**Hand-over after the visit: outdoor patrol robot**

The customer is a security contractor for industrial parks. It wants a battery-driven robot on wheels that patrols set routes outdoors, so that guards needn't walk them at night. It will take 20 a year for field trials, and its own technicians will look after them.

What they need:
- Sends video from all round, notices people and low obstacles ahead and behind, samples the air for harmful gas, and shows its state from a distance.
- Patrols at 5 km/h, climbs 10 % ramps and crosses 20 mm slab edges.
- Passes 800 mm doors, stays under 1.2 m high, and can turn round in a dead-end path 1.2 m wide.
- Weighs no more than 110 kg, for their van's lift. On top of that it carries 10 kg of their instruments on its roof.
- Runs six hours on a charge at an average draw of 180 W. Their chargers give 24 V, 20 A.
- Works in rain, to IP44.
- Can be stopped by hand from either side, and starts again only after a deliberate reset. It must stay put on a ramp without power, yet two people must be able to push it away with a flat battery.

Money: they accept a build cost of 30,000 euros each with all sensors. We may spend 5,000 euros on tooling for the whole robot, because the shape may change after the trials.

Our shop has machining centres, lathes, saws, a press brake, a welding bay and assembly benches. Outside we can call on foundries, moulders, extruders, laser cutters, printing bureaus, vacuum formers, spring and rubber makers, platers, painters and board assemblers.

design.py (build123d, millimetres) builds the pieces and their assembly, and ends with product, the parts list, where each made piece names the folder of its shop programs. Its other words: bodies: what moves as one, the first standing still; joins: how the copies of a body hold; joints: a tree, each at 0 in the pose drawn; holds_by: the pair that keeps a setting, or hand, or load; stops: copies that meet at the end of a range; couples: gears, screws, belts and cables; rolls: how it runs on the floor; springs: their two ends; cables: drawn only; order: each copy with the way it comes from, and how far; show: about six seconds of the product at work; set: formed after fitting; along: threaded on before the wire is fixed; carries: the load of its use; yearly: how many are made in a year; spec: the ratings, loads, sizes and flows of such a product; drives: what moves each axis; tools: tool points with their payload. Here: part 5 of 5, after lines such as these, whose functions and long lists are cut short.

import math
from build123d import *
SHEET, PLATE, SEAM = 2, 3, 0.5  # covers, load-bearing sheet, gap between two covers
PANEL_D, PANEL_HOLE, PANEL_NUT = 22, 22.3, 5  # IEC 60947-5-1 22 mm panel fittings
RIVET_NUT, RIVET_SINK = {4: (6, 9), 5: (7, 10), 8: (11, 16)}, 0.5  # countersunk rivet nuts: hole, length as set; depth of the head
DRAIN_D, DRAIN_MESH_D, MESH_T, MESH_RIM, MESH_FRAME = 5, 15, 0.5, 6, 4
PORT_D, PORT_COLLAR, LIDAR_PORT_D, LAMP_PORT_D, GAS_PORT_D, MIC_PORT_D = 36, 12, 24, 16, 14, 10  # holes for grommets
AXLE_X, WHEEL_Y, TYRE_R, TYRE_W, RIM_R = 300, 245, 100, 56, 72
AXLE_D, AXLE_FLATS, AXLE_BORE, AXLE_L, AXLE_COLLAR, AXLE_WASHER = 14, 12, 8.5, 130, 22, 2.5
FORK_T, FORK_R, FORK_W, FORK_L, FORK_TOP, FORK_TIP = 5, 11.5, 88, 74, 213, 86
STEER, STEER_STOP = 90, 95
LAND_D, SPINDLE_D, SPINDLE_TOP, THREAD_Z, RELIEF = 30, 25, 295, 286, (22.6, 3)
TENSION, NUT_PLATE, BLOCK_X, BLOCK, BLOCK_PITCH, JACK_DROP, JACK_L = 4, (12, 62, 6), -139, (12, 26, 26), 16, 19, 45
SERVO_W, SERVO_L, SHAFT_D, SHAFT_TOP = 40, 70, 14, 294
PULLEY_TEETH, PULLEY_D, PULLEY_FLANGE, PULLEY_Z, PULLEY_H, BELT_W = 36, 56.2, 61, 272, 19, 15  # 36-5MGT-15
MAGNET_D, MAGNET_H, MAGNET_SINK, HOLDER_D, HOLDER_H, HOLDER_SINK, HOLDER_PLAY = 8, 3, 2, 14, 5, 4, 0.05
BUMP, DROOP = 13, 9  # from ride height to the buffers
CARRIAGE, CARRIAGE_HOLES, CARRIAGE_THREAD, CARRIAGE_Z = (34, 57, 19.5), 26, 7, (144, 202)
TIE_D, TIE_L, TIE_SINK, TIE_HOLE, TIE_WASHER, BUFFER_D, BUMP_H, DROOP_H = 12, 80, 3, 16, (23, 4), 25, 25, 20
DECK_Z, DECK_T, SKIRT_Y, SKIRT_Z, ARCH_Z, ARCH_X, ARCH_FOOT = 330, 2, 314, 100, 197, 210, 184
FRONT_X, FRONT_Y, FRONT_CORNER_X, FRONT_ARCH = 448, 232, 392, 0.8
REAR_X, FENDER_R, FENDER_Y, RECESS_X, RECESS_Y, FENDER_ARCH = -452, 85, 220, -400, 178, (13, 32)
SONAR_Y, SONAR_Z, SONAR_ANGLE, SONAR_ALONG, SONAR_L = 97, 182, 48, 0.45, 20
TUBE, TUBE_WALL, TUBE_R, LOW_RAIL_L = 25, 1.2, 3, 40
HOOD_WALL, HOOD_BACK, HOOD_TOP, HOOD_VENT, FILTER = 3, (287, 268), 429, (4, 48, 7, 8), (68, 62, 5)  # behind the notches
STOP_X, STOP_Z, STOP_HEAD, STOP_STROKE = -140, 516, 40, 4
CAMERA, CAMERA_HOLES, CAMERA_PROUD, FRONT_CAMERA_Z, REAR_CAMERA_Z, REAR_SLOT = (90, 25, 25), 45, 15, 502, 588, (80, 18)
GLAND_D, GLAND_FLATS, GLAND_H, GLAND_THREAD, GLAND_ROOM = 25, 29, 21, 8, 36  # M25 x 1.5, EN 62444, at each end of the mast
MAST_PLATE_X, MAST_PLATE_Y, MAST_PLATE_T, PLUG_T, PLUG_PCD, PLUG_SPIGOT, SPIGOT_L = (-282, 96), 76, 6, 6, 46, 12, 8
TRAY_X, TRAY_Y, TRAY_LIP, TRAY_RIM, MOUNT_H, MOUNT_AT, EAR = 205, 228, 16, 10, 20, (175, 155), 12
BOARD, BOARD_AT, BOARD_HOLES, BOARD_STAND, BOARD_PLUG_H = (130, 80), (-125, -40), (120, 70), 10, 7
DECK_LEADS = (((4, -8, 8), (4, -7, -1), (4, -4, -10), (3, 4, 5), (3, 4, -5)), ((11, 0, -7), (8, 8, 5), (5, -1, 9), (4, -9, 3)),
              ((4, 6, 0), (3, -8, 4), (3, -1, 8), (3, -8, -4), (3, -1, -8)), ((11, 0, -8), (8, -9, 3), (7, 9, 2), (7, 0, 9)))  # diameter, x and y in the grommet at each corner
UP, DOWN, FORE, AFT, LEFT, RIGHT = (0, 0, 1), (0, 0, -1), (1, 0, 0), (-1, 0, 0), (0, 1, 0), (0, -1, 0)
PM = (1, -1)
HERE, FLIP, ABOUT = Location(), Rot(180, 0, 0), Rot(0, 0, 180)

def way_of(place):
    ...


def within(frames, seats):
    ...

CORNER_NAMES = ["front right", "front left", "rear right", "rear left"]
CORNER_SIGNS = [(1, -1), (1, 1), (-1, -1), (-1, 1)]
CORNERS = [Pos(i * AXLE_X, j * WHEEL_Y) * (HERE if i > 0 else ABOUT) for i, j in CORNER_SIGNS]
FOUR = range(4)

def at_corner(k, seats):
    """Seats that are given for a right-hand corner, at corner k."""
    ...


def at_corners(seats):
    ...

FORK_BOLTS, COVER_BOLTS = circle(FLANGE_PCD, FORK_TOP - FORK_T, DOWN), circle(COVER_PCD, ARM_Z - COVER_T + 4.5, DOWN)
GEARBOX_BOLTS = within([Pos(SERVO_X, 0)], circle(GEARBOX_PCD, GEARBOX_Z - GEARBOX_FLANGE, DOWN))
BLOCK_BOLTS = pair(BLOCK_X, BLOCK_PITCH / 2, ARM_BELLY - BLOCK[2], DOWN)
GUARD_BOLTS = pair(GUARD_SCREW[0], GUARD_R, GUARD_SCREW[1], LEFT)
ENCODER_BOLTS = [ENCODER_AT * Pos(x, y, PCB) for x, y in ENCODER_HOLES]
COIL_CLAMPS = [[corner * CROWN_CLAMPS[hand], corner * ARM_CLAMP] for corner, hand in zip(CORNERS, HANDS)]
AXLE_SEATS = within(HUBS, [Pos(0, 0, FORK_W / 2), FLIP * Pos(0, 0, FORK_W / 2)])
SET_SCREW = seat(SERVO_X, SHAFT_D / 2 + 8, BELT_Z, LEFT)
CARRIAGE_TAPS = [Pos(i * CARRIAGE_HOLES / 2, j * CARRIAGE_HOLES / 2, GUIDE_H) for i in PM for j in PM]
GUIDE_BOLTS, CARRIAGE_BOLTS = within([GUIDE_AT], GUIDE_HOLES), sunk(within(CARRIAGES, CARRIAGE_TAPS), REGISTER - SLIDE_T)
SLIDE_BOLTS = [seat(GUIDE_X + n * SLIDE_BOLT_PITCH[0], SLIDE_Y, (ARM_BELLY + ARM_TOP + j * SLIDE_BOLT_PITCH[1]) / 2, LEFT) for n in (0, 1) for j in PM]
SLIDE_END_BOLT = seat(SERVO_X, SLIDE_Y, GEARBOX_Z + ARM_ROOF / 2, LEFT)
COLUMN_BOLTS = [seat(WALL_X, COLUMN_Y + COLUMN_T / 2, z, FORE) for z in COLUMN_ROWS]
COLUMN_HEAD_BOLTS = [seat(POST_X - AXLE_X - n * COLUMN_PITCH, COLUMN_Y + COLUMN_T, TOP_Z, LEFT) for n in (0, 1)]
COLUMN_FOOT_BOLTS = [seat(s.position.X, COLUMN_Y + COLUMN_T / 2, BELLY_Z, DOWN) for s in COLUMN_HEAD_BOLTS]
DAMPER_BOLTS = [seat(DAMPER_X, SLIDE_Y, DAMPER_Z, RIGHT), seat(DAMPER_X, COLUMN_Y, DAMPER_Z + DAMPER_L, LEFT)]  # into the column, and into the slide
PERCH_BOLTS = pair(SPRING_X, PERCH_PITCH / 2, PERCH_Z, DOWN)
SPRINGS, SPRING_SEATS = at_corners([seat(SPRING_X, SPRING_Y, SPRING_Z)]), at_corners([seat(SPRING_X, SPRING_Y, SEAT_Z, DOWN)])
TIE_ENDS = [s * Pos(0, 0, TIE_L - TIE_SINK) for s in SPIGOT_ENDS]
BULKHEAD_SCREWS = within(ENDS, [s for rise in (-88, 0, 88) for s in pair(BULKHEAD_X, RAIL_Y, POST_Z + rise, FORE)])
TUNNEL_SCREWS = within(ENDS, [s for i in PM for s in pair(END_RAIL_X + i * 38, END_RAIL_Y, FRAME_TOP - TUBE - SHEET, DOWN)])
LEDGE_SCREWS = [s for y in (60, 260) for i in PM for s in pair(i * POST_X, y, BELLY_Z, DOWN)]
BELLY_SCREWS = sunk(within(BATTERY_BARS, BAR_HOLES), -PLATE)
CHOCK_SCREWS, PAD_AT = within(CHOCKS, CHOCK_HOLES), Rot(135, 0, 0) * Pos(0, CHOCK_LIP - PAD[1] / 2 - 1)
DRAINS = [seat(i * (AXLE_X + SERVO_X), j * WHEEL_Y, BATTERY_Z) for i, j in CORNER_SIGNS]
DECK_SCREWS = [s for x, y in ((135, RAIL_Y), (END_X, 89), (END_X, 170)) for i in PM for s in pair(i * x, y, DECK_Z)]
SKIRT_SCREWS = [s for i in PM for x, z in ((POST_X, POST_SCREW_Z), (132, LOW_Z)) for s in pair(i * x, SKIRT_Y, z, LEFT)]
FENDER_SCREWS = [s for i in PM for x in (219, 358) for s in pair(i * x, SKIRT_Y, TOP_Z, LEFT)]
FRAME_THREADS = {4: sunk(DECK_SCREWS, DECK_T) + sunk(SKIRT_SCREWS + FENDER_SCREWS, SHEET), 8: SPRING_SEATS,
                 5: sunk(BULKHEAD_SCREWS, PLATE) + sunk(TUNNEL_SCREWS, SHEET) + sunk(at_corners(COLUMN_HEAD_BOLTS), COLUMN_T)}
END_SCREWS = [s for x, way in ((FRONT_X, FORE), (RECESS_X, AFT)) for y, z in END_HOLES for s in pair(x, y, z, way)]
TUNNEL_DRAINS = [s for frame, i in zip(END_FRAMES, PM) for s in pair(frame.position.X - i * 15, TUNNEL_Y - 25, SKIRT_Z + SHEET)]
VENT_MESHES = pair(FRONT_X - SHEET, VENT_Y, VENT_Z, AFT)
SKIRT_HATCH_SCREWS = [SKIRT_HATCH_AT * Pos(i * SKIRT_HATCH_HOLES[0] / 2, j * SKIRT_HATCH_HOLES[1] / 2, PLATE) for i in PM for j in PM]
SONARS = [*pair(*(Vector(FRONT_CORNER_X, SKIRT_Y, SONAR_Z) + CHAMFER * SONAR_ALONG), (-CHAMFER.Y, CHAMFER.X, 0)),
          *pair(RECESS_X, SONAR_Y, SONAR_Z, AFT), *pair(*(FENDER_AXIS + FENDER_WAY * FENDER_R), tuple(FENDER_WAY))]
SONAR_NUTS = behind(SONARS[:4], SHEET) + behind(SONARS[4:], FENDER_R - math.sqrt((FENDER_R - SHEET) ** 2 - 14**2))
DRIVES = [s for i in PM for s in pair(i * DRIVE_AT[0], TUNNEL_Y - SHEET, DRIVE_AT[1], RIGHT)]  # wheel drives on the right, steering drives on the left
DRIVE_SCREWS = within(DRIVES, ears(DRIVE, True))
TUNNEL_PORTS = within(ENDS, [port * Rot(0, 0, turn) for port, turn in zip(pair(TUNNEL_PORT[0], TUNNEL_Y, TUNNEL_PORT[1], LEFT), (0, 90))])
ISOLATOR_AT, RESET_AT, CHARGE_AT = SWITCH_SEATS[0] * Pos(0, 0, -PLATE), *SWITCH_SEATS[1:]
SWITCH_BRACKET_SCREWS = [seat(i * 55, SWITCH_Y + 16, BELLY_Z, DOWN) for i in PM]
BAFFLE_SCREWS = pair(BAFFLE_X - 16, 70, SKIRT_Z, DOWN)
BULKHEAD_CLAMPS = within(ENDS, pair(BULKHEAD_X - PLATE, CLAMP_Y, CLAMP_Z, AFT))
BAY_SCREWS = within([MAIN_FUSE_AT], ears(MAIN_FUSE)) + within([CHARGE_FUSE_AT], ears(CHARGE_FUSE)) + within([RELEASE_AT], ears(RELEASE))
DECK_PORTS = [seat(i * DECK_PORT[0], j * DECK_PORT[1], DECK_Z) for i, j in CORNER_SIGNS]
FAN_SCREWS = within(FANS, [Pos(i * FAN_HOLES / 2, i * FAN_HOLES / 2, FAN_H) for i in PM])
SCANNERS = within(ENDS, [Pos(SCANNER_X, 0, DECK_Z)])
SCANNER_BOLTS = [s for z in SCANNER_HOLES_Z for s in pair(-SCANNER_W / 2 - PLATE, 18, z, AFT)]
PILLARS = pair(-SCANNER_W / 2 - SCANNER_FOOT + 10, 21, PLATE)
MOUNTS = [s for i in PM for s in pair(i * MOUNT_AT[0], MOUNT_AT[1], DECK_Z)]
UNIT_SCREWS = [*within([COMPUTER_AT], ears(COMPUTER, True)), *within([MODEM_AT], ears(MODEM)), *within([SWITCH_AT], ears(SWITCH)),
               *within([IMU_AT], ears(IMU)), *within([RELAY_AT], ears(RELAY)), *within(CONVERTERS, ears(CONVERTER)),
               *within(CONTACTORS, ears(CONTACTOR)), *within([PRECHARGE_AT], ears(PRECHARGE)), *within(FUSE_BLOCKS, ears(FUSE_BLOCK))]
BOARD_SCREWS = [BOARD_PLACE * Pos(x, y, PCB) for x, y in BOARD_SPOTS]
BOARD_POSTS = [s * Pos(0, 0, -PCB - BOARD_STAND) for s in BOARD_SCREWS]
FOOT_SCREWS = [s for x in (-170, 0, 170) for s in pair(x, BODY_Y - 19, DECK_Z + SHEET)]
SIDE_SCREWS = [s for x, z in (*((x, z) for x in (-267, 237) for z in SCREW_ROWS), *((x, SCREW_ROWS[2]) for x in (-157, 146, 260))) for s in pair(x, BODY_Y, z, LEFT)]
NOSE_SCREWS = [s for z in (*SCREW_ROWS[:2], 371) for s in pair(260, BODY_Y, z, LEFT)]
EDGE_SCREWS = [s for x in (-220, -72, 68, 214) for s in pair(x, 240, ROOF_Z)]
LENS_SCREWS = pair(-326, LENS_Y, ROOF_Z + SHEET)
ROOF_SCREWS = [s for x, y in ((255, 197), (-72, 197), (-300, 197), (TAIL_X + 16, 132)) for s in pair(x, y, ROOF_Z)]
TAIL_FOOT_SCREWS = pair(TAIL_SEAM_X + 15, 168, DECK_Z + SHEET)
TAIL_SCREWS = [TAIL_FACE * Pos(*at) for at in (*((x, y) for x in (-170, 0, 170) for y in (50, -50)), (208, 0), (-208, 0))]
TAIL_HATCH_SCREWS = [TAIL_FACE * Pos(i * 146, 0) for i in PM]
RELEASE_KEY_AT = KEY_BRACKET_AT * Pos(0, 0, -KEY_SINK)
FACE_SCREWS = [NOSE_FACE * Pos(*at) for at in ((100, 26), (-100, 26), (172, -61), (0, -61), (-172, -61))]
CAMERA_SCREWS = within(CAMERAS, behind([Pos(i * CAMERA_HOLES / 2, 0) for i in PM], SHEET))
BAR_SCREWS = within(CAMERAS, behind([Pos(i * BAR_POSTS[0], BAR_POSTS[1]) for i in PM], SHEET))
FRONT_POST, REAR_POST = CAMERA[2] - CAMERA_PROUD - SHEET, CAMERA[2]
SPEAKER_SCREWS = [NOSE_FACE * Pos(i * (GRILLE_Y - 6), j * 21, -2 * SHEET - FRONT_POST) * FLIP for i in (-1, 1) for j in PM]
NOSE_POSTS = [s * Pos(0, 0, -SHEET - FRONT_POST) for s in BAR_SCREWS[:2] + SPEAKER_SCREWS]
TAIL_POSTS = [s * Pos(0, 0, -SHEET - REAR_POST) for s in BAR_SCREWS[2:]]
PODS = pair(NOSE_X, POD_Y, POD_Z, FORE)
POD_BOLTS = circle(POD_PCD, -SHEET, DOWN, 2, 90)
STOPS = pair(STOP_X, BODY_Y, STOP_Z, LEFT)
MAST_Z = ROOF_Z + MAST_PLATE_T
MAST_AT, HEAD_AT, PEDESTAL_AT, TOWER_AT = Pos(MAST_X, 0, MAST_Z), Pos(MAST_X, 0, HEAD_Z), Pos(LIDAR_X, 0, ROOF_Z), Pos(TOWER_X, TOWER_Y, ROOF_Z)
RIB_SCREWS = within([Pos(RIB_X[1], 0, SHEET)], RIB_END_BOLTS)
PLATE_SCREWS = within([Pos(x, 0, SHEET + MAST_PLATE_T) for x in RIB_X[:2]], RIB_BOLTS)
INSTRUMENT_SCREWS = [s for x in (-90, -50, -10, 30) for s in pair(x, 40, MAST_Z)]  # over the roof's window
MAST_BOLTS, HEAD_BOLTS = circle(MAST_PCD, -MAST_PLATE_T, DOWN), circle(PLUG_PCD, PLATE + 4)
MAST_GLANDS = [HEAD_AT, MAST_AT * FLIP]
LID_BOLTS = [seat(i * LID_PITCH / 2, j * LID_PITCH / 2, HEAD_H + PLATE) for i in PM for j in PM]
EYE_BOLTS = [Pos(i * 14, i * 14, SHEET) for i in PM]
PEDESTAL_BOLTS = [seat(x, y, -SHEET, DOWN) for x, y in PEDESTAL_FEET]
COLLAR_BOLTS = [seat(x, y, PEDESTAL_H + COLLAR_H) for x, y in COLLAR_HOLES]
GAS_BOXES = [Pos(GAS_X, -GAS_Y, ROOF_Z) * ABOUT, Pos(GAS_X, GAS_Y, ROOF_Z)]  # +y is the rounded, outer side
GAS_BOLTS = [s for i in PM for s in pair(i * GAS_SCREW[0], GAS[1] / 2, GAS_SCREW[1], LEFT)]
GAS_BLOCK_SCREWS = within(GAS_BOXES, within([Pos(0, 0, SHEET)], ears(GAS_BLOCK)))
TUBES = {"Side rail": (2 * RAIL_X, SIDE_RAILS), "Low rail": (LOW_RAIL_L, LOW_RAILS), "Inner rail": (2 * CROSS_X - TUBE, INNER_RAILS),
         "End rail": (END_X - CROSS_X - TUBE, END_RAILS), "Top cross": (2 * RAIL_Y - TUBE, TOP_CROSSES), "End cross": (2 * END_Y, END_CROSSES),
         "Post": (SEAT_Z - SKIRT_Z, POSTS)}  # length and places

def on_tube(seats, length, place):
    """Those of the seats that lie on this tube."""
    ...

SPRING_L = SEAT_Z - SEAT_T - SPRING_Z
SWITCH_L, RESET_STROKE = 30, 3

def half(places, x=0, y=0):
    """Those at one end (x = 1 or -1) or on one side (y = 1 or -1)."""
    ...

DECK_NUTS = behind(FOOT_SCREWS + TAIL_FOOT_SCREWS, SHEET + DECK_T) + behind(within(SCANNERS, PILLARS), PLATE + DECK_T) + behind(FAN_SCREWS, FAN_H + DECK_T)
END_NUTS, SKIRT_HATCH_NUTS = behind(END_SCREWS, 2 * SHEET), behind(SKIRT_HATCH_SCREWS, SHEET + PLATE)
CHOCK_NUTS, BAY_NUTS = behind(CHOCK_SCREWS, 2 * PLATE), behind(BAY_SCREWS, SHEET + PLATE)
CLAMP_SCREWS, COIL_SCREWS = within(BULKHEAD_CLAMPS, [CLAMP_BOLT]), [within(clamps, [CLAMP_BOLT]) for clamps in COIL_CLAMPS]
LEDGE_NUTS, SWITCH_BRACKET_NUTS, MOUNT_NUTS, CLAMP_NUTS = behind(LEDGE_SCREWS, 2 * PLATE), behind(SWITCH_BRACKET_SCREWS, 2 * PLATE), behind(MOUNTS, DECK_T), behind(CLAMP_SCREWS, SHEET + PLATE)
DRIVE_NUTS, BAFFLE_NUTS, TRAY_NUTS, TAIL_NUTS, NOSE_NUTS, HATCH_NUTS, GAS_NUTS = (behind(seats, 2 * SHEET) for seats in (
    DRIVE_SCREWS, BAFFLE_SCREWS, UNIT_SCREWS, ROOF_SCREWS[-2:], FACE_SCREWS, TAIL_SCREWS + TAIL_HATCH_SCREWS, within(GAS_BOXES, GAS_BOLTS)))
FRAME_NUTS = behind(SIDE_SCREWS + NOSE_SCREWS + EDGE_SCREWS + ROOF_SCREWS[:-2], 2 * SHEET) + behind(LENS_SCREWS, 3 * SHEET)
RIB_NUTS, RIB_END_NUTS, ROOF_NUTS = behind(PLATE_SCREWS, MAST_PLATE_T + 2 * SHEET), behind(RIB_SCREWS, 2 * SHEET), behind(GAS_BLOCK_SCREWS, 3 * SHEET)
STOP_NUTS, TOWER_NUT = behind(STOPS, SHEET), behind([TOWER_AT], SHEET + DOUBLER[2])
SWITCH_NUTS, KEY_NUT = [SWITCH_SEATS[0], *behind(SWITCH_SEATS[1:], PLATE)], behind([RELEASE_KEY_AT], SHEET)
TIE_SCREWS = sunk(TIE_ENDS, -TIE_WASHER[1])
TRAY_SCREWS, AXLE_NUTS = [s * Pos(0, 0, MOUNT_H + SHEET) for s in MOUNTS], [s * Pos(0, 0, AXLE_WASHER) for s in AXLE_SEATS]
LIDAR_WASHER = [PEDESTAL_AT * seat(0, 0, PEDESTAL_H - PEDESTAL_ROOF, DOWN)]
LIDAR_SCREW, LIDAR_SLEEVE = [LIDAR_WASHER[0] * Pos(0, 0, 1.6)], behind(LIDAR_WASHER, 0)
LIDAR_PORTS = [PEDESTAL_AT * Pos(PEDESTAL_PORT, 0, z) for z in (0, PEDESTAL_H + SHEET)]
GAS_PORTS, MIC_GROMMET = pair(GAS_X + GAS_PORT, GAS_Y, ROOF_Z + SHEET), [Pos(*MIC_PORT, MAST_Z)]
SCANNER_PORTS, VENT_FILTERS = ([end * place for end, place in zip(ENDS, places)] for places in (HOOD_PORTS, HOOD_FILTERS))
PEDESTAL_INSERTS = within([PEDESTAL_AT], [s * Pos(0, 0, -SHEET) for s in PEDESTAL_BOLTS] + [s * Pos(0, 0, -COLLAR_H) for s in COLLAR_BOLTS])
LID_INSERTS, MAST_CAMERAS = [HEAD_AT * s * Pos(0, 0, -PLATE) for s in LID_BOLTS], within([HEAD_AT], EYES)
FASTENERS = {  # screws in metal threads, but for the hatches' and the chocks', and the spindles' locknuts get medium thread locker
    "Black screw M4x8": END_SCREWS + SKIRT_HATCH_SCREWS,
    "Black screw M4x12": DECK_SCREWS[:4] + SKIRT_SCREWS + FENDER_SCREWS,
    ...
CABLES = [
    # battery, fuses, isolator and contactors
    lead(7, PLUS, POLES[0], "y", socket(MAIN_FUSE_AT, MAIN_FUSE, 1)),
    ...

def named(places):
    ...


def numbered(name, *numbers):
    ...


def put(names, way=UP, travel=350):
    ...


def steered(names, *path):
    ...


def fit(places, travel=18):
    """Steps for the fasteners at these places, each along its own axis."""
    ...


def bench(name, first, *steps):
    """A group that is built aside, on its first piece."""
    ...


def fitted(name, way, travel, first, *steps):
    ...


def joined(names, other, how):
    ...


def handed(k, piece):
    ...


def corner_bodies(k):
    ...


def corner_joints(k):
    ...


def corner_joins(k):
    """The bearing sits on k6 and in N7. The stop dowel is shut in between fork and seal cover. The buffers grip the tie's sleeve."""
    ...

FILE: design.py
def corner_steps(k):
    """The arm, with its fork and wheel, is passed through the bulkhead's window, and gets its guide and its servo behind it. The gearbox's screws
    are run in slack, and tightened once the jack screw has set the belt; both are reached in the finished robot, from the wheel well and behind
    the side skirt. Nothing passes through the belt: with the guard off it lifts from the plain pulley and comes out by the window."""
    n, name, at, (i, j) = k + 1, CORNER_NAMES[k], [CORNERS[k]], CORNER_SIGNS[k]
    outward, inward, inboard, outboard = (i, 0, 0), (-i, 0, 0), (0, -j, 0), (0, j, 0)
    fit_here = lambda seats, travel: fit(at_corner(k, seats), travel)
    return [
        *fitted(f"{name} arm", outward, 130, f"Wheel arm-{n}", put([f"Bearing outer ring-{n}", f"Bearing inner ring-{n}"], DOWN, 50), fit(COIL_CLAMPS[k][1:]), fit(COIL_SCREWS[k][1:]),
                put(f"Spring perch-{n}", DOWN, 20), fit(within(at, PERCH_BOLTS), 30), put(f"Splash flap-{n}", inward, 110),
                fitted(f"{name} seal cover", DOWN, 30, f"Seal cover-{n}", put(f"Shaft seal-{n}", UP, 20)), fit(within(at, COVER_BOLTS)),
                fitted(f"{name} fork", DOWN, 90, f"Spindle-{n}", put(f"Stop dowel-{n}", UP, 90), *[put(f"Fork leg-{m}", DOWN, 30) for m in (2 * n - 1, 2 * n)],
                       fit(within(at, FORK_BOLTS), 130), fit(COIL_CLAMPS[k][:1], 90), fit(COIL_SCREWS[k][:1], 90)),
                put(f"Spindle pulley-{n}", UP, 40), put(f"Key-{n}", UP, 40), put(f"Locknut-{n}", UP, 20), put(f"Magnet holder-{n}", UP, 20), put(f"Magnet-{n}", UP, 20),
                put([f"Hub stator-{n}", f"Hub shell-{n}", f"Tyre-{n}"], DOWN, 130), fit(AXLE_SEATS[2 * k:2 * n], 25), fit(AXLE_NUTS[2 * k:2 * n], 25)),
        *put(f"Tension block-{n}", outboard, 80), *fit(within(at, BLOCK_BOLTS), 40),
        *fitted(f"{name} slide", inboard, 40, handed(k, "slide"), put(numbered("Guide carriage", 2 * n - 1, 2 * n), inboard, 30), fit_here(CARRIAGE_BOLTS, 20)),
        *fit_here(SLIDE_BOLTS + [SLIDE_END_BOLT], 25),
        *fitted(f"{name} column", UP, 230, handed(k, "column"), put(f"Guide rail-{n}", outboard, 20), fit_here(GUIDE_BOLTS, 25)), *fit_here(COLUMN_BOLTS, 18),
        *put([f"Damper-{n}", f"Damper rod-{n}"], inward, 60), *fit_here(DAMPER_BOLTS, 35),
        *put(numbered("Nut plate", 2 * n - 1, 2 * n), UP, 30), *put([f"Servo-{n}", f"Servo shaft-{n}"], DOWN, 200), *fit(within(at, GEARBOX_BOLTS), 150),
        *steered(f"Jack screw-{n}", (i * (JACK_L + 2), 0, 0), (0, 0, -12), (0, j * 100, 0)), *put(f"Servo pulley-{n}", UP, 60), *fit(within(at, [SET_SCREW]), 40),
        {"put": [f"Belt-{n}"], "in_place": "wound"},  # endless: looped round the flanged pulley and slid down over the plain one
        *bench(f"{name} guard", f"Belt guard-{n}", put(f"Encoder board-{n}", DOWN, 50), fit(within(at, ENCODER_BOLTS), 50)),
        *steered(f"@{name} guard", (0, 0, 4), (i * 160, 0, 0)), *fit_here(GUARD_BOLTS, 15), *put(f"Spring-{n}", UP, 100),
        *fitted(f"{name} tie", UP, 130, f"Spring seat-{n}", put(f"Tie sleeve-{n}", DOWN, 20), put(f"Bump buffer-{n}", DOWN, 80)), *put(f"Droop buffer-{n}", DOWN, 40),
    ]


def axle_steps(n, i):
    """A bulkhead is built up with its two corners on the bench and lifted in; the ties' screws draw the arms up against their springs."""
    return [*fitted(f"axle {n}", DOWN, 340, f"Bulkhead-{n}", fit(half(LEDGE_NUTS + CLAMP_NUTS, i), 30), fit(half(BULKHEAD_CLAMPS, i), 40), fit(half(CLAMP_SCREWS, i), 40),
                    corner_steps(2 * n - 2), corner_steps(2 * n - 1)),
            *fit(half(BULKHEAD_SCREWS, i), 18), *fit(half(at_corners(COLUMN_HEAD_BOLTS), i), 30), *fit(half(TIE_ENDS, i), 20), *fit(half(TIE_SCREWS, i), 125)]


def tunnel_steps(n, i, name, *more):
    drives = [step for piece, place in zip(("Wheel drive", "Steering drive"), DRIVES[2 * n - 2:]) for step in put(f"{piece}-{n}", UP, 220)]
    return fitted(name.lower(), DOWN, 330, f"{name}-1", put(f"End frame-{n}", (i, 0, 0), 30), fit(half(END_NUTS + DRIVE_NUTS, i), 6), fit(half(TUNNEL_PORTS, i), 35), fit(half(TUNNEL_DRAINS, i)),
                  drives, fit(half(DRIVE_SCREWS, i), 40), put(numbered(name.replace("tunnel", "flap"), 1, 2), UP, 30), *more) + fit(half(TUNNEL_SCREWS, i), 210)


def chock_steps(n):
    return fitted(f"chock {n}", UP, 40, f"Battery chock-{n}", put(f"Battery pad-{n}", DOWN, 20)) + fit(CHOCK_SCREWS[2 * n - 2:2 * n])


def camera_steps(n, way):
    screws = slice(2 * n - 2, 2 * n)
    return fitted(f"depth camera {n}", way, 60, [f"Depth camera-{n}", f"Camera glass-{n}"], put(f"Camera bar-{n}", way, 20), fit(CAMERA_SCREWS[screws])) + fit(BAR_SCREWS[screws])


def pod_steps(n):
    return fit(PODS[n - 1:n]) + fitted(f"pod {n}", FORE, 60, f"Pod-{n}", put(f"Headlamp-{n}", AFT, 50), put(f"Pod lens-{n}", FORE, 20)) + fit(within(PODS[n - 1:n], POD_BOLTS))


def gas_steps(n):
    box = GAS_BOXES[n - 1:n]
    return [*fitted(f"gas base {n}", UP, 60, f"Gas base-{n}", fit(half(GAS_NUTS, y=2 * n - 3))), *put(f"Gas sensor-{n}", UP, 100), *fit(GAS_BLOCK_SCREWS[2 * n - 2:2 * n] + GAS_PORTS[n - 1:n], 80),
            *fitted(f"gas cover {n}", UP, 120, f"Gas cover-{n}", put([f"Gas grille-{n}", f"Gas front-{n}"], DOWN, 110)), *fit(within(box, GAS_BOLTS), 12)]


def side_steps(n, side, j):
    return fitted(f"side {n}", (0, j, 0), 150, f"{side} panel-1", put([f"Stop switch-{n}", f"Stop button-{n}"], (0, j, 0), 60), fit(STOP_NUTS[n - 1:n], 90))


def made(material, finish, *names):
    return {name: {"folder": name.lower().replace(" ", "_"), "material": material, "finish": finish} for name in names}


def unit(name, finish, grams, *threads, material="aluminium"):
    return {"bought": name, "finish": finish, "grams": grams, "material": material, **({"threads": list(threads)} if threads else {})}


def thread(male, d, pitch, start, end):
    point = lambda p: [0, 0, p] if isinstance(p, (int, float)) else list(p)
    return {"male": male, "d": d, "pitch": pitch, "from": point(start), "to": point(end)}


def tapped(seats, d, pitch, start, end):
    return [thread(False, d, pitch, *((s * Pos(0, 0, -depth)).position for depth in (start, end))) for s in seats]


SHEET_ALLOY, BAR_ALLOY, STEEL = "aluminium 5052-H32", "aluminium 6061-T6", "mild steel S235"
WHITE, GREY, BLACK, RUBBER = "#f4f4f2 paint", "#454b4c paint", "#151617 plastic", "black rubber"
HUB_MOTOR = "8-inch hub motor 24 V 200 W with tyre, encoder, spring-applied 15 N m brake and coiled polyurethane lead"
GEAR_SERVO = "IP65 servo motor 24 V 100 W with planetary gearbox 50:1, 60 mm flange"
STOP_SWITCH, KEY_SWITCH = "emergency stop switch 22 mm, 3 NC, latching", "battery isolator switch 48 V 200 A with key, IP65"
BEARING = "sealed double-row taper roller bearing 25 x 52 x 37, preloaded"
DAMPER = "double-acting hydraulic damper 15 mm, 30 stroke, 30 N at 0.1 m/s both ways, with rubber-bushed eyes for M6"
GUIDE = "sealed linear ball guide, size 15, 145 long, with two low carriages, 16 kN static each, corrosion resistant"
RESET_SWITCH, RELEASE_SWITCH = "push button switch 22 mm, 1 NO, IP65", "spring-return (hold-to-run) key switch 22 mm, 1 NO and 1 NC, IP65"
CHARGE_SOCKET = "panel socket 22 mm, 2-pole, 30 V 20 A, IP67, with tethered cap"
TOWER, LIDAR, DEPTH_CAMERA = "LED signal tower 45 mm, three tiers, 24 V 3 W", "16-line lidar 12 V 8 W", "USB depth camera 90 x 25 x 25, 5 V 2 W"
TURN = round(math.degrees(math.atan2(AXLE_X, WHEEL_Y)))  # steering angle for a turn on the spot


def steer(*angles):
    return {f"{name} steering": a for name, a in zip(CORNER_NAMES, angles)}


product = {
    "name": "Outdoor patrol robot",
    "yearly": 20,
    "pieces": {
        **made(STEEL, "black paint", "Side rail", "Low rail", "Inner rail", "End rail", "Top cross", "Step plate", "End cross", "Post"),
        **made(STEEL, "zinc steel", "Nut plate"),
        **made(SHEET_ALLOY, GREY, "Deck", "Side skirt", "Left skirt", "Front skirt", "Right fender", "Left fender", "Rear panel", "Skirt hatch", "Bulkhead", "Front tunnel", "Rear tunnel",
               "End frame", "Belly plate", "Switch bracket"),
        **made(SHEET_ALLOY, "black paint", "Baffle", "Scanner bracket"),
        **made(SHEET_ALLOY, WHITE, "Right panel", "Left panel", "Roof", "Nose", "Tail", "Right cheek", "Left cheek", "Tail hatch"),
        **made(SHEET_ALLOY, "aluminium", "Battery chock", "Key bracket", "Tray", "Right frame", "Left frame", "Rib", "Nose plate", "Hatch frame",
               "Camera bar", "Gas base", "Gas cover", "Gas grille", "Gas front", "Head floor", "Head wall", "Head lid", "Fork leg", "Roof doubler"),
        **made(BAR_ALLOY, "aluminium", "Wheel arm", "Right slide", "Left slide", "Right column", "Left column", "Spring perch", "Seal cover", "Spring seat", "Tension block",
               "Battery guide", "Magnet holder", "Collar", "Mast plate", "Mast foot", "Mast tube", "Mast plug"),
        **made("spring steel", "black paint", "Spring"),
        **made("steel C45", "zinc steel", "Spindle"),
        **made("PA12", WHITE, "Pod", "Pedestal"),
        **made("PA12", BLACK, "Belt guard", "Camera carrier", "Front hood", "Rear hood", "Switch well"),
        **made("acrylic", "#ff8a8c plastic", "Tail lens"),
        **made("acrylic", "#a9a6ad plastic", "Pod lens"),
        **made("foam", "black foam", "Vent filter"),
        **made("rubber EPDM", RUBBER, "Splash flap", "Front flap", "Rear flap", "Camera gasket", "Battery pad"),
        **made("FR4", "green", "Encoder board", "IO board"),

        "Hub stator": unit(HUB_MOTOR, "zinc steel", 1300, *(thread(True, AXLE_D, 2, j * (FORK_W / 2 - FORK_T), j * AXLE_L / 2) for j in PM), material="steel"),
        "Hub shell": unit(HUB_MOTOR, "#232526 paint", 900),
        "Tyre": unit(HUB_MOTOR, RUBBER, 650, material="rubber NR"),
        "Servo": unit(GEAR_SERVO, "black paint", 1450),
        "Servo shaft": unit(GEAR_SERVO, "steel", 100, material="steel"),
        "Spindle pulley": unit("timing pulley 36-5MGT-15 with hub, no flanges, ordered with a stepped bore 25 and 42 and a keyway", "aluminium", 75),
        "Servo pulley": unit("timing pulley 36-5MGT-15 with flanges, bore 14 with keyway", "aluminium", 110, thread(False, 5, 0.8, *((0, d / 2, PULLEY_H / 2) for d in (SHAFT_D, PULLEY_D)))),
        "Belt": unit("timing belt 540-5MGT-15", RUBBER, 30, material="rubber CR"),  # 24 N m on 36 teeth
        "Bearing outer ring": unit(BEARING, "steel", 200, material="bearing steel 100Cr6"),
        "Bearing inner ring": unit(BEARING, "steel", 150, material="bearing steel 100Cr6"),
        "Shaft seal": unit("radial shaft seal 30 x 40 x 7", RUBBER, 7, material="rubber NBR"),
        "Locknut": unit("locknut KM5", "steel", 30, thread(False, SPINDLE_D, 1.5, 0, 7), material="steel"),
        "Key": unit("parallel key DIN 6885 AB 8 x 7 x 18", "steel", 7, material="steel"),
        "Stop dowel": unit("hardened dowel pin ISO 8734 4 m6 x 14", "steel", 2, material="bearing steel 100Cr6"),
        "Magnet": {"bought": f"MAGNET {MAGNET_D}x{MAGNET_H}"},  # magnetised across its diameter
        "Bump buffer": unit("polyurethane ring buffer 25 x 25 for a 12 mm rod, 90 Shore A", RUBBER, 11, material="TPU"),
        "Droop buffer": unit("polyurethane ring buffer 25 x 20 for a 12 mm rod, 90 Shore A", RUBBER, 9, material="TPU"),
        "Tie sleeve": unit(f"spacer sleeve 8.4 x {TIE_D} x {TIE_L}", "aluminium", 13),
        "Tie washer": unit("heavy washer DIN 6340 M8", "zinc steel", 11, material="steel"),
        "Guide rail": unit(GUIDE, "steel", 175, material="stainless steel 420"),
        "Guide carriage": unit(GUIDE, "steel", 150, *tapped(CARRIAGE_TAPS, 4, 0.7, 0, CARRIAGE_THREAD), material="stainless steel 420"),
        "Damper": unit(DAMPER, "black paint", 70, material="steel"),
        "Damper rod": unit(DAMPER, "chrome", 25, material="steel"),
        "Captive screw": unit("waisted captive button screw M4 x 8", "stainless steel", 1, thread(True, 4, 0.7, -3.8, -8), material="stainless steel"),
        "Sealing screw": unit("self-sealing button screw M6 x 8 with O-ring under its head", "stainless steel", 3, thread(True, 6, 1, 0, -8), material="stainless steel"),

        "Battery": unit("sealed LiFePO4 battery pack 24 V 60 Ah with protection board, thermistor, CAN gauge, keyed plugs and handle", "#26476e plastic", 16000, material="ABS"),
        "Main fuse": unit("bolt-down fuse 125 A in a sealed holder", BLACK, 70, material="PA6-GF30 V0"),
        "Charge fuse": unit("blade fuse 30 A in a sealed holder", BLACK, 25, material="PA6-GF30 V0"),
        "Isolator": unit(KEY_SWITCH, BLACK, 130, thread(True, PANEL_D, 1.5, 0, 14), material="PA6-GF30 V0"),
        "Isolator key": unit(KEY_SWITCH, "red plastic", 8, material="PA6-GF30 V0"),
        "Charge socket": unit(CHARGE_SOCKET, "chrome", 35, thread(True, PANEL_D, 1.5, 0, -12), material="zinc"),
        "Socket cap": unit(CHARGE_SOCKET, RUBBER, 4, material="rubber EPDM"),
        "Reset switch": unit(RESET_SWITCH, BLACK, 20, thread(True, PANEL_D, 1.5, 0, -12), material="PA6"),
        "Reset button": unit(RESET_SWITCH, "#2f6fb3 plastic", 3, material="PA6"),
        "Release switch": unit(RELEASE_SWITCH, BLACK, 30, thread(True, PANEL_D, 1.5, 0, -12), material="PA6"),
        "Release key": unit(RELEASE_SWITCH, "chrome", 12, material="zinc"),
        "Release unit": unit("sealed DC backup unit 24 V 3 A with 1.1 Ah LiFePO4 battery, charger, protection, thermistor and fused, switched output", BLACK, 380, material="PC-ABS V0"),
        "Contactor": unit("DC contactor 100 A, 300 A for 2 s, with mirror contact, coil 24 V 2 W with suppressor", BLACK, 190, material="PBT-GF30 V0"),
        "Precharge unit": unit("precharge module 24 V with relay, 0.5 s timer, voltage monitor and 2.2 ohm 25 W resistor", BLACK, 50, material="PBT-GF30 V0"),
        "Fuse block": unit("six-way fuse block with negative bus, 32 V 200 A, 60 A a way", BLACK, 170, material="PBT-GF30 V0"),
        "Converter 19 V": unit("DC converter 24 V to 19 V 100 W", "aluminium", 230),
        "Converter 12 V": unit("DC converter 24 V to 12 V 60 W", "aluminium", 230),
        "Safety relay": unit("two-channel safety relay with delayed contacts, monitored reset and feedback loop, 24 V 3 W", "yellow plastic", 220, material="PC-ABS V0"),
        "Wheel drive": unit("IP65 two-channel hub motor drive 24 V, 2 x 15 A, 30 A peak, CAN, brake outputs with release input", "black paint", 430),
        "Steering drive": unit("IP65 two-channel servo drive 24 V, 2 x 6 A, 15 A peak, CAN, encoder inputs", "#2c4f86 paint", 400),
        "Computer": unit("fanless industrial computer 19 V 60 W with satellite receiver", "#3a3d42 paint", 1600),
        "Network switch": unit("six-port Ethernet switch with powered ports, 12 V 4 W", "#2c4f86 paint", 220, material="steel"),
        "Modem": unit("LTE router with antenna socket, 12 V 5 W", BLACK, 130, material="ABS"),
        "Inertial sensor": unit("USB inertial sensor 5 V 0.3 W", "#c8551e paint", 30),
        "Fan": unit("fan 60 x 25 with filter, 24 V 2 W", BLACK, 60, material="PBT-GF30"),
        "Scanner": unit("2D laser scanner 12 V 4 W", BLACK, 170, *tapped(SCANNER_BOLTS, 3, 0.5, PLATE, PLATE + 6), material="PC"),
        "Sonar": unit("ultrasonic sensor M22, 5 V 0.1 W", BLACK, 14, thread(True, PANEL_D, 1.5, 0, -SONAR_L), material="ABS"),
        "Depth camera": unit(DEPTH_CAMERA, "aluminium", 64, *tapped([FLIP * Pos(i * CAMERA_HOLES / 2, 0) for i in PM], 3, 0.5, 0, 5)),
        "Camera glass": unit(DEPTH_CAMERA, "#08090b plastic", 8, material="PC"),
        "Lidar": unit(LIDAR, "aluminium", 760, thread(False, 6, 1, 0, 10)),
        "Lidar window": unit(LIDAR, "#08090b plastic", 50, material="PC"),
        "Mast camera": unit("sealed wide-angle USB camera module 5 V 1 W", BLACK, 18, material="ABS"),
        "Antenna": unit("combined LTE and satellite antenna with two leads and adhesive base", "#3b3935 plastic", 45, material="ASA"),
        "Microphone": unit("outdoor USB microphone with adhesive base, 5 V 0.2 W", BLACK, 70, material="ASA"),
        "Gas sensor": unit("four-cell gas sensor with pump and filter, 5 V 1.5 W", "#2a2c2e plastic", 260, material="ABS"),
        "Loudspeaker": unit("weatherproof active box loudspeaker 5 V 3 W", BLACK, 45, material="ABS"),
        "Headlamp": unit("LED spot module 24 V 3 W", "aluminium", 30),
        "Tail lamp": unit("red LED strip module 24 V 1 W", "white plastic", 10, material="PC"),
        "Tower": unit(TOWER, "chrome", 230, thread(True, PANEL_D, 1.5, 0, -14)),
        "Green tier": unit(TOWER, "#35e070 plastic", 20, material="PC"),
        "Amber tier": unit(TOWER, "#ffc53a plastic", 20, material="PC"),
        "Red tier": unit(TOWER, "#ff5146 plastic", 20, material="PC"),
        "Stop switch": unit(STOP_SWITCH, "yellow plastic", 35, thread(True, PANEL_D, 1.5, 0, -14), material="PA6"),
        "Stop button": unit(STOP_SWITCH, "#e0352b plastic", 12, material="PA6"),

        **{name: {"bought": f"{standard} {name.split()[-1]}", "finish": "black zinc steel"} for name in FASTENERS
           for start, standard in (("Black screw", "ISO7380"), ("Black cap", "ISO4762")) if name.startswith(start)},
        **{f"Rivet nut M{d}": {**unit(f"countersunk rivet nut M{d} for a {hole} mm hole", "zinc steel", 6 if d > 5 else 1.5, thread(False, d, pitch, -TUBE_WALL - 1.5, -length), material="steel"),
                               "set": True} for (d, (hole, length)), pitch in zip(RIVET_NUT.items(), (0.7, 0.8, 1.25))},
        "Cable clamp": unit("hinged cable clamp for 8 mm, M4 screw base", BLACK, 2, material="PA6"),
        **{name: {"bought": f"{standard} {name.split()[-1]}", "finish": "stainless steel"} for name in FASTENERS
           for start, standard in (("Screw", "ISO7380"), ("Cap screw", "ISO4762"), ("Sunk", "ISO10642"), ("Clinch", "CLINCH")) if name.startswith(start)},
        **{name: {"bought": size, "finish": "stainless steel"} for name, size in (
            ("Set screw", "ISO4026 M5x8"), ("Tapping screw 2.2", "TAPPING 2.2x6.5"), ("Tapping screw 2.9", "TAPPING 2.9x9.5"), ("Jack screw", f"ISO4017 M6x{JACK_L}"),
            ("Axle washer", "ISO7089 M14"), ("Axle nut", "ISO7040 M14"), ("Nose standoff", f"STANDOFF M3x{FRONT_POST}"), ("Tail standoff", f"STANDOFF M3x{REAR_POST}"),
            ("Board standoff", f"STANDOFF M3x{BOARD_STAND}"))},
        "Insert M3": {"bought": "INSERT M3x6"},
        "Insert M4": {"bought": "INSERT M4x8"},
        "Panel nut": unit("panel nut M22 x 1.5", BLACK, 2, thread(False, PANEL_D, 1.5, 0, PANEL_NUT), material="PA6"),
        "Pillar": unit("hexagon pillar screw M4 x 20", "stainless steel", 7, thread(True, 4, 0.7, 0, -8), material="stainless steel"),
        "Tray mount": unit("rubber mount 20 x 20, M6 male and female", RUBBER, 16, thread(True, 6, 1, 0, -8), thread(False, 6, 1, MOUNT_H, MOUNT_H - 8), material="rubber NR"),
        "Lidar washer": unit("large washer ISO 7093 M6", "stainless steel", 3, material="stainless steel"),
        "Sleeve": unit("spacer sleeve 6.4 x 12 x 8", "aluminium", 2),
        **{f"{name.capitalize()} grommet": unit(f"slit multi-cable grommet for a {PORT_D} mm hole in {DECK_T} mm, for leads of {', '.join(str(d) for d, _, _ in leads)} mm", RUBBER, 14,
                                                material="rubber EPDM") for name, leads in zip(CORNER_NAMES, DECK_LEADS)},
        "Mast gland": unit("cable gland M25 x 1.5, IP68, with O-ring and slit insert for six 3 mm leads", BLACK, 16, thread(True, GLAND_D, 1.5, 0, -GLAND_THREAD), material="PA6"),
        "Vent mesh": unit("woven stainless mesh, 0.8 mm openings, in a self-adhesive frame 60 x 86", "blackened steel", 11, material="stainless steel"),
        "Drain mesh": unit(f"woven stainless mesh disc {DRAIN_MESH_D} mm, 0.8 mm openings", "stainless steel", 0.2, material="stainless steel"),
        **{f"{name} grommet": unit(f"grommet for a {hole} mm hole in {t} mm", RUBBER, math.ceil(hole / 10), material="rubber EPDM") for name, hole, t in (
            ("Scanner", LAMP_PORT_D, HOOD_WALL), ("Tunnel", PORT_D, SHEET), ("Lidar", LIDAR_PORT_D, SHEET), ("Lamp", LAMP_PORT_D, SHEET), ("Gas", GAS_PORT_D, 2 * SHEET),
            ("Microphone", MIC_PORT_D, MAST_PLATE_T + SHEET))},
    },
    "bodies": {"chassis": ["Deck-1"], **{body: names for k in FOUR for body, names in corner_bodies(k).items()},
               "right stop button": ["Stop button-1"], "left stop button": ["Stop button-2"], "isolator key": ["Isolator key-1"],
               "reset button": ["Reset button-1"], "release key": ["Release key-1"]},
    "joins": [
        # frame: MIG fillets
        *[[f"{a}-{m}", f"{b}-{n}", "weld"] for a, b in (("Top cross", "Side rail"), ("Inner rail", "Top cross")) for m in (1, 2) for n in (1, 2)],
        *[[f"End rail-{m}", f"{b}-{(m + 1) // 2}", "weld"] for m in (1, 2, 3, 4) for b in ("Top cross", "End cross")],
        *[join for m, n in ((1, 1), (2, 2), (3, 2), (4, 1)) for join in joined([f"Side rail-{n}", f"Low rail-{m}"], f"Post-{m}", "weld")],
        # aluminium: TIG, stitched, and ground flush where it shows
        ["End frame-1", "Front tunnel-1", "weld"], ["End frame-2", "Rear tunnel-1", "weld"], ["Key bracket-1", "Hatch frame-1", "weld"],
        *joined(["Right fender-1", "Left fender-1"], "Rear panel-1", "weld"), *joined(["Right cheek-1", "Left cheek-1"], "Tail-1", "weld"),
        *joined(numbered("Rib", 1, 2, 3), "Right frame-1", "weld"), *joined(numbered("Rib", 1, 2, 3), "Left frame-1", "weld"),
        *[[f"Gas {end}-{n}", f"Gas cover-{n}", "weld"] for end in ("grille", "front") for n in (1, 2)],
        *joined(["Mast foot-1", "Mast plug-1"], "Mast tube-1", "weld"), *joined(["Head wall-1", "Head wall-2"], "Head floor-1", "weld"),
        # rivet nuts, set in the coated frame
        *[join for name, (length, places) in TUBES.items() for k, place in enumerate(places)
          for join in joined(named(on_tube(sum(FRAME_THREADS.values(), []), length, place)), f"{name}-{k + 1}", "stake")],
        # clinch nuts, standoffs and inserts
        *[join for host, places in (
            ("Deck-1", DECK_NUTS + MOUNT_NUTS), ("End frame-1", half(END_NUTS, 1)), ("End frame-2", half(END_NUTS, -1)), ("Rear panel-1", SKIRT_HATCH_NUTS),
            ("Bulkhead-1", half(LEDGE_NUTS + CLAMP_NUTS, 1)), ("Bulkhead-2", half(LEDGE_NUTS + CLAMP_NUTS, -1)), ("Belly plate-1", BAY_NUTS + CHOCK_NUTS), ("Baffle-1", BAFFLE_NUTS),
            ("Front tunnel-1", half(DRIVE_NUTS, 1)), ("Rear tunnel-1", half(DRIVE_NUTS, -1)), ("Switch bracket-1", SWITCH_BRACKET_NUTS),
            ("Tray-1", TRAY_NUTS + BOARD_POSTS), ("Right frame-1", half(FRAME_NUTS, y=-1)), ("Left frame-1", half(FRAME_NUTS, y=1)), ("Rib-1", RIB_NUTS[:2]),
            ("Rib-2", RIB_NUTS[2:] + RIB_END_NUTS), ("Tail-1", TAIL_NUTS), ("Hatch frame-1", HATCH_NUTS + TAIL_POSTS), ("Nose plate-1", NOSE_NUTS + NOSE_POSTS), ("Roof-1", ROOF_NUTS),
            ("Gas base-1", half(GAS_NUTS, y=-1)), ("Gas base-2", half(GAS_NUTS, y=1)), ("Pedestal-1", PEDESTAL_INSERTS), ("Camera carrier-1", LID_INSERTS))
          for join in joined(named(places), host, "press")],
        *[join for k in FOUR for join in corner_joins(k)],
        ["Socket cap-1", "Charge socket-1", "press"], *joined(named(DECK_PORTS), "Deck-1", "press"),
        # bonded with polyurethane sealant or foam tape
        # The same sealant fills the fixed seams of body, tunnels and bulkheads and the notches round the rails, and beds mast, pedestal, gas bases, baffle and fans;
        # skirts, belly plate, side panels, hatches, hoods and the switch well close on thin foam tape. Beads and tape are left undrawn
        *[[f"{a}-{n}", f"{b}-{n}", "glue"] for a, b in (("Pod lens", "Pod"), ("Headlamp", "Pod"), ("Tail lamp", "Tail lens")) for n in (1, 2)],
        *joined(["Tail lens-1", "Tail lens-2"], "Tail-1", "glue"), ["Antenna-1", "Head lid-1", "glue"], ["Microphone-1", "Mast plate-1", "glue"],
        ["Roof doubler-1", "Roof-1", "glue"],
        *[[f"{end} flap-{n}", f"{end} tunnel-1", "glue"] for end in ("Front", "Rear") for n in (1, 2)],
        *[[f"Battery pad-{n}", f"Battery chock-{n}", "glue"] for n in (1, 2)], ["Switch well-1", "Left skirt-1", "glue"], ["Camera gasket-1", "Nose plate-1", "glue"],
        *[join for host, places in (("Front skirt-1", VENT_MESHES), ("Belly plate-1", DRAINS), ("Front tunnel-1", TUNNEL_DRAINS[:2]), ("Rear tunnel-1", TUNNEL_DRAINS[2:]))
          for join in joined(named(places), host, "glue")],
        *[join for n, end in ((1, "Front"), (2, "Rear")) for join in joined(["Deck-1", f"Vent filter-{n}"], f"{end} hood-1", "glue")],
    ],
    "joints": [
        *[joint for k in FOUR for joint in corner_joints(k)],
        *[{"name": f"{side} stop", "type": "slide", "on": "chassis", "moves": f"{side} stop button", "at": list(place.position), "axis": way_of(place),
           "range": [-STOP_STROKE, 0], "holds_by": [f"Stop switch-{n}", f"Stop button-{n}"]} for n, side, place in zip((1, 2), ("right", "left"), STOPS)],
        *[{"name": name, "type": "hinge", "on": "chassis", "moves": key.lower(), "at": list(place.position), "axis": way_of(place), "range": [0, 90],
           "holds_by": [f"{switch}-1", f"{key}-1"]} for name, place, switch, key in (("isolator", ISOLATOR_AT, "Isolator", "Isolator key"),
                                                                                    ("brake release", RELEASE_KEY_AT, "Release switch", "Release key"))],
        {"name": "reset", "type": "slide", "on": "chassis", "moves": "reset button", "at": list(RESET_AT.position), "axis": way_of(RESET_AT), "range": [-RESET_STROKE, 0],
         "holds_by": ["Reset switch-1", "Reset button-1"]},
    ],
    "stops": [{"joint": f"{name} suspension", "at": at, "between": [f"Spring perch-{k + 1}", f"{buffer}-{k + 1}"]}
              for k, name in enumerate(CORNER_NAMES) for at, buffer in ((BUMP, "Bump buffer"), (-DROOP, "Droop buffer"))],
    "couples": [{"follows": f"{name} servo", "drive": f"{name} steering", "between": [f"Servo pulley-{k + 1}", f"Spindle pulley-{k + 1}"], "belt": f"Belt-{k + 1}"}
                for k, name in enumerate(CORNER_NAMES)],
    "springs": [{"copy": f"Spring-{k + 1}", "from": [f"{name} arm", list(SPRINGS[k].position)], "to": ["chassis", list((SPRINGS[k] * Pos(0, 0, SPRING_L)).position)]}
                for k, name in enumerate(CORNER_NAMES)],
    "drives": [
        *[{"joint": f"{name} steering", "by": [f"Servo-{k + 1}", f"Servo shaft-{k + 1}"], "rated": 12, "peak": 24, "speed": 90} for k, name in enumerate(CORNER_NAMES)],
        *[{"joint": f"{name} wheel", "by": [f"Hub stator-{k + 1}", f"Hub shell-{k + 1}"], "rated": 5, "peak": 15, "speed": 800, "brake": True} for k, name in enumerate(CORNER_NAMES)],
    ],
    "rolls": {"along": list(FORE), "wheels": [[f"{name} wheel", f"Tyre-{k + 1}"] for k, name in enumerate(CORNER_NAMES)]},
    "tools": [{"on": "Mast plate-1", "at": [0, 0, MAST_Z], "payload_kg": 10}],
    "carries": [{"on": ["Mast plate-1"], "newtons": 100}],

    # Rails
    #   24 V main, 70 A: battery, 125 A main fuse, isolator, logic fuse block; 16 mm2 single cores (d 7).
    #   Charging, 20 A: the capped socket feeds the pack's own inlet through a 30 A fuse beside the pack; 2 x 2.5 mm2 (d 8).
    #   24 V drives, 60 A, 180 A for 2 s: logic fuse block, two contactors in series, drive fuse block; 50 A fuses and 2 x 6 mm2 (d 11) to each wheel drive,
    #     25 A fuses and 2 x 2.5 mm2 (d 8) to each steering drive. The precharge unit lies across the second contactor (d 3): its 2.2 ohm charge the drives'
    #     10 mF in 0.1 s and pass their 8 W of idle load with a drop of 0.7 V. After 0.5 s it closes the contactor if the drives are within 3 V of the pack,
    #     which allows 31 W; if they aren't, it opens its relay. The drives are enabled only after that.
    #   24 V brake release, 2 A: the release unit's own battery, kept charged from the safety relay's supply (d 5), to both wheel drives' release inputs (d 5).
    #   24 V logic, 10 A: logic fuse block to both converters (d 5), the safety relay and the I/O board (d 4).
    #   19 V, 5 A: converter to the computer (d 5). Its 5 V USB ports, 0.9 A each, feed six cameras, the inertial sensor, the microphone and both loudspeakers.
    #   12 V, 5 A: converter to the modem and the network switch (d 4), whose powered ports feed the lidar and both scanners (d 5).
    #   5 V, 2 A: the I/O board's converter, for six ultrasonic sensors and both gas sensors (d 3).
    # Drivers and inputs
    #   Hub motor with its encoder and brake: a channel and a brake output of the wheel drive at its end, by one lead of 3 x 1.5, 2 x 0.25 and 6 x 0.14 mm2 (d 8).
    #   Servo with its rotor encoder: a channel of the steering drive at its end (d 8). Encoder board, over the spindle: that drive's encoder input, 5 V and SPI (d 4).
    #   The four drives, the I/O board and the pack's gauge: the computer's four CAN ports (d 4).
    #   Stop buttons: two normally closed channels each, into the safety relay (d 5). Its instant contact tells the computer to brake (d 3); its delayed
    #     contacts drop both contactors and the precharge relay, which cuts all drives and lets the brakes close. The contactors' mirror contacts return in
    #     their coil leads (d 5). Only the reset button (d 4) starts the relay again, and only if both contactors have opened.
    #   Release key, behind the tail hatch, where one hand holds it while the other pushes: it springs back. The release unit lifts the four brakes only while
    #     its control loop (d 4) is closed, through the key and a third normally closed contact of each stop button in series: letting go, either button or a
    #     broken wire closes the brakes. It works with the pack flat or isolated too, and holds the safety relay off meanwhile.
    #   Tower (d 4), headlamps, tail lamps and fans (d 3): low-side switches of the I/O board.
    #   Antenna on the mast's head: one coaxial lead to the modem and one to the computer's satellite receiver (d 3).
    # Each cable ends in the plug that its unit takes; plugs and the ties that bundle the runs are left undrawn
    "cables": CABLES,
    "order": [
        *bench("frame", numbered("Side rail", 1, 2), put(numbered("Top cross", 1, 2), UP, 40), put(numbered("Step plate", 1, 2, 3, 4), DOWN, 40),
               put(numbered("Inner rail", 1, 2) + numbered("End rail", 1, 2, 3, 4), UP, 40), put(numbered("End cross", 1, 2), UP, 40),
               put(numbered("Post", 1, 2, 3, 4), DOWN, 100), put(numbered("Low rail", 1, 2, 3, 4), DOWN, 40)), {"put": ["@frame"]}, *fit(sum(FRAME_THREADS.values(), [])),
        *axle_steps(1, 1), *axle_steps(2, -1),
        *tunnel_steps(1, 1, "Front tunnel", fitted("baffle", UP, 240, "Baffle-1", fit(BAFFLE_NUTS)), fit(BAFFLE_SCREWS)),
        *tunnel_steps(2, -1, "Rear tunnel"),
        *fitted("belly plate", DOWN, 220, "Belly plate-1", fit(BAY_NUTS + CHOCK_NUTS + DRAINS), put(numbered("Battery guide", 1, 2), UP, 30), fit(BELLY_SCREWS),
                chock_steps(1), put(["Main fuse-1", "Charge fuse-1", "Release unit-1"], UP, 30), fit(BAY_SCREWS, 60),
                fitted("switch panel", UP, 60, "Switch bracket-1", fit(SWITCH_BRACKET_NUTS), put(["Isolator-1", "Isolator key-1"], RIGHT, 60),
                       *[put(list(pieces), LEFT, 50) for pieces in (("Reset switch-1", "Reset button-1"), ("Charge socket-1", "Socket cap-1"))],
                       fit(SWITCH_NUTS, 40)), fit(SWITCH_BRACKET_SCREWS)),
        *fit(LEDGE_SCREWS + at_corners(COLUMN_FOOT_BOLTS), 45),
        *fitted("deck", UP, 60, "Deck-1", fit(DECK_NUTS + MOUNT_NUTS + DECK_PORTS)), *fit(DECK_SCREWS[4:]),
        *put(numbered("Fan", 1, 2), UP, 40), *fit(FAN_SCREWS, 40), *fit(MOUNTS, 40),
        *[step for n, way in ((1, FORE), (2, AFT)) for step in fitted(f"scanner {n}", UP, 100, f"Scanner bracket-{n}", put(f"Scanner-{n}", way, 30),
                                                                      fit(within(SCANNERS[n - 1:n], SCANNER_BOLTS), 45))], *fit(within(SCANNERS, PILLARS), 100),
        *[step for n, end in ((1, "Front"), (2, "Rear")) for step in fitted(f"hood {n}", UP, 110, f"{end} hood-1", put(f"Vent filter-{n}", UP, 20), fit(SCANNER_PORTS[n - 1:n]))],
        *fitted("electronics tray", UP, 120, "Tray-1", fit(TRAY_NUTS + BOARD_POSTS),
                put(["Computer-1", "Network switch-1", "Modem-1", "Inertial sensor-1", "Safety relay-1", "Converter 19 V-1", "Converter 12 V-1", "IO board-1", "Precharge unit-1",
                     *numbered("Contactor", 1, 2), *numbered("Fuse block", 1, 2)], UP, 40), fit(UNIT_SCREWS + BOARD_SCREWS, 90)), *fit(TRAY_SCREWS, 90),
        *fitted("body frame", UP, 350, "Right frame-1", put(numbered("Rib", 1, 2, 3), LEFT, 150), put("Left frame-1", LEFT, 150), fit(FRAME_NUTS + RIB_NUTS + RIB_END_NUTS, 6)),
        *[step for j in PM for step in steered(named(half(FOOT_SCREWS, y=j)), (0, 0, 90), (0, 60 * j, 0))],
        *bench("tail", "Tail-1", put("Right cheek-1", RIGHT, 80), put("Left cheek-1", LEFT, 80), fit(TAIL_NUTS),
                fitted("hatch frame", FORE, 200, "Hatch frame-1", put("Key bracket-1", FORE, 20), fit(HATCH_NUTS), fit(TAIL_POSTS, 30), camera_steps(2, FORE),
                       put(["Release switch-1", "Release key-1"], AFT, 70), fit(KEY_NUT, 40)), fit(TAIL_SCREWS),
                put("Tail hatch-1", AFT, 20), fit(TAIL_HATCH_SCREWS)), *steered("@tail", (-72, 0, 0), (0, 0, 4), (-230, 0, 0)), *fit(TAIL_FOOT_SCREWS, 300),
        *[step for n in (1, 2) for step in fitted(f"tail light {n}", AFT, 200, f"Tail lens-{n}", put(f"Tail lamp-{n}", FORE, 160))], *fit(LENS_SCREWS),
        *bench("nose", "Nose-1", fitted("nose plate", AFT, 170, "Nose plate-1", fit(NOSE_NUTS + NOSE_POSTS), put(numbered("Loudspeaker", 1, 2) + ["Camera gasket-1"], AFT, 30),
                                        fit(SPEAKER_SCREWS, 30), camera_steps(1, AFT)), fit(FACE_SCREWS), pod_steps(1), pod_steps(2)),
        *steered("@nose", (50, 0, 0), (0, 0, 4), (200, 0, 0)), *fit(NOSE_SCREWS),
        *fitted("roof", UP, 60, "Roof-1", fit(ROOF_NUTS + LIDAR_PORTS[:1]), put("Roof doubler-1", DOWN, 20), gas_steps(1), gas_steps(2),
                fitted("lidar", UP, 130, "Pedestal-1", fit(PEDESTAL_INSERTS + LIDAR_SLEEVE + LIDAR_PORTS[1:]), put(["Lidar-1", "Lidar window-1"], UP, 30), fit(LIDAR_WASHER, 70),
                       fit(LIDAR_SCREW, 70), put("Collar-1", UP, 90), fit(within([PEDESTAL_AT], COLLAR_BOLTS), 90)), fit(within([PEDESTAL_AT], PEDESTAL_BOLTS)),
                put(["Tower-1", "Green tier-1", "Amber tier-1", "Red tier-1"], UP, 150), fit(TOWER_NUT)), *fit(ROOF_SCREWS + RIB_SCREWS),
        *fitted("mast", UP, 330, "Mast tube-1", put("Mast foot-1", DOWN, 30), put("Mast plug-1", UP, 30), put("Mast plate-1", DOWN, 30), fit(within([MAST_AT], MAST_BOLTS)), fit(MAST_GLANDS, 30),
                fitted("head", UP, 30, "Head floor-1", put(numbered("Head wall", 1, 2), UP, 30)),
                fitted("cameras", UP, 80, "Camera carrier-1", fit(LID_INSERTS), *[put(f"Mast camera-{k + 1}", way_of(MAST_CAMERAS[k]), 30) for k in FOUR],
                       fit(within(MAST_CAMERAS, EYE_BOLTS), 35)), fit(within([HEAD_AT], HEAD_BOLTS), 80),
                put("Head lid-1", UP, 20), fit(within([HEAD_AT], LID_BOLTS)), put("Antenna-1", UP, 20)), *fit(PLATE_SCREWS + INSTRUMENT_SCREWS + MIC_GROMMET), *steered("Microphone-1", (0, 0, 10), (-200, 0, 0)),
        *side_steps(1, "Right", -1), *side_steps(2, "Left", 1),
        *fit(SIDE_SCREWS + EDGE_SCREWS + DECK_SCREWS[:4]),
        *fitted("front skirt", FORE, 300, "Front skirt-1", fit(VENT_MESHES), fit(SONARS[:2], 40), fit(SONAR_NUTS[:2], 25)),
        *fitted("rear skirt", AFT, 300, "Rear panel-1", put(["Right fender-1", "Left fender-1"], AFT, 220), fit(SKIRT_HATCH_NUTS), fit(SONARS[2:], 40), fit(SONAR_NUTS[2:], 25)),
        *put("Battery-1", RIGHT, 500), *chock_steps(2),  # into the standing robot; its plugs are reached from the left
        *put("Side skirt-1", RIGHT, 40), *fitted("left skirt", LEFT, 80, "Left skirt-1", put("Switch well-1", RIGHT, 20)), *fit(FENDER_SCREWS + END_SCREWS + SKIRT_SCREWS),
        *put("Skirt hatch-1", AFT, 80), *fit(SKIRT_HATCH_SCREWS),
    ],
    "show": [
        {"light": True, "seconds": 0.3},
        {"move": {"roll": 500}, "seconds": 1.5},
        {"move": {"front right suspension": BUMP, "rear left suspension": BUMP}, "seconds": 0.3},
        {"move": {"front right suspension": 0, "rear left suspension": 0}, "seconds": 0.3},
        {"move": steer(TURN, -TURN, -TURN, TURN), "seconds": 0.8},  # set to turn on the spot
        {"move": steer(STEER, STEER, STEER, STEER), "seconds": 1.6},  # set to move sideways
        {"move": steer(0, 0, 0, 0), "seconds": 1},
        {"move": {"roll": 0}, "seconds": 1.5},
    ],
    "spec": {"size": [FRONT_X - REAR_X, 650, 1054], "grams": 80000, "volts": 24, "watts": 180, "run_hours": 6, "ip": 44},
}
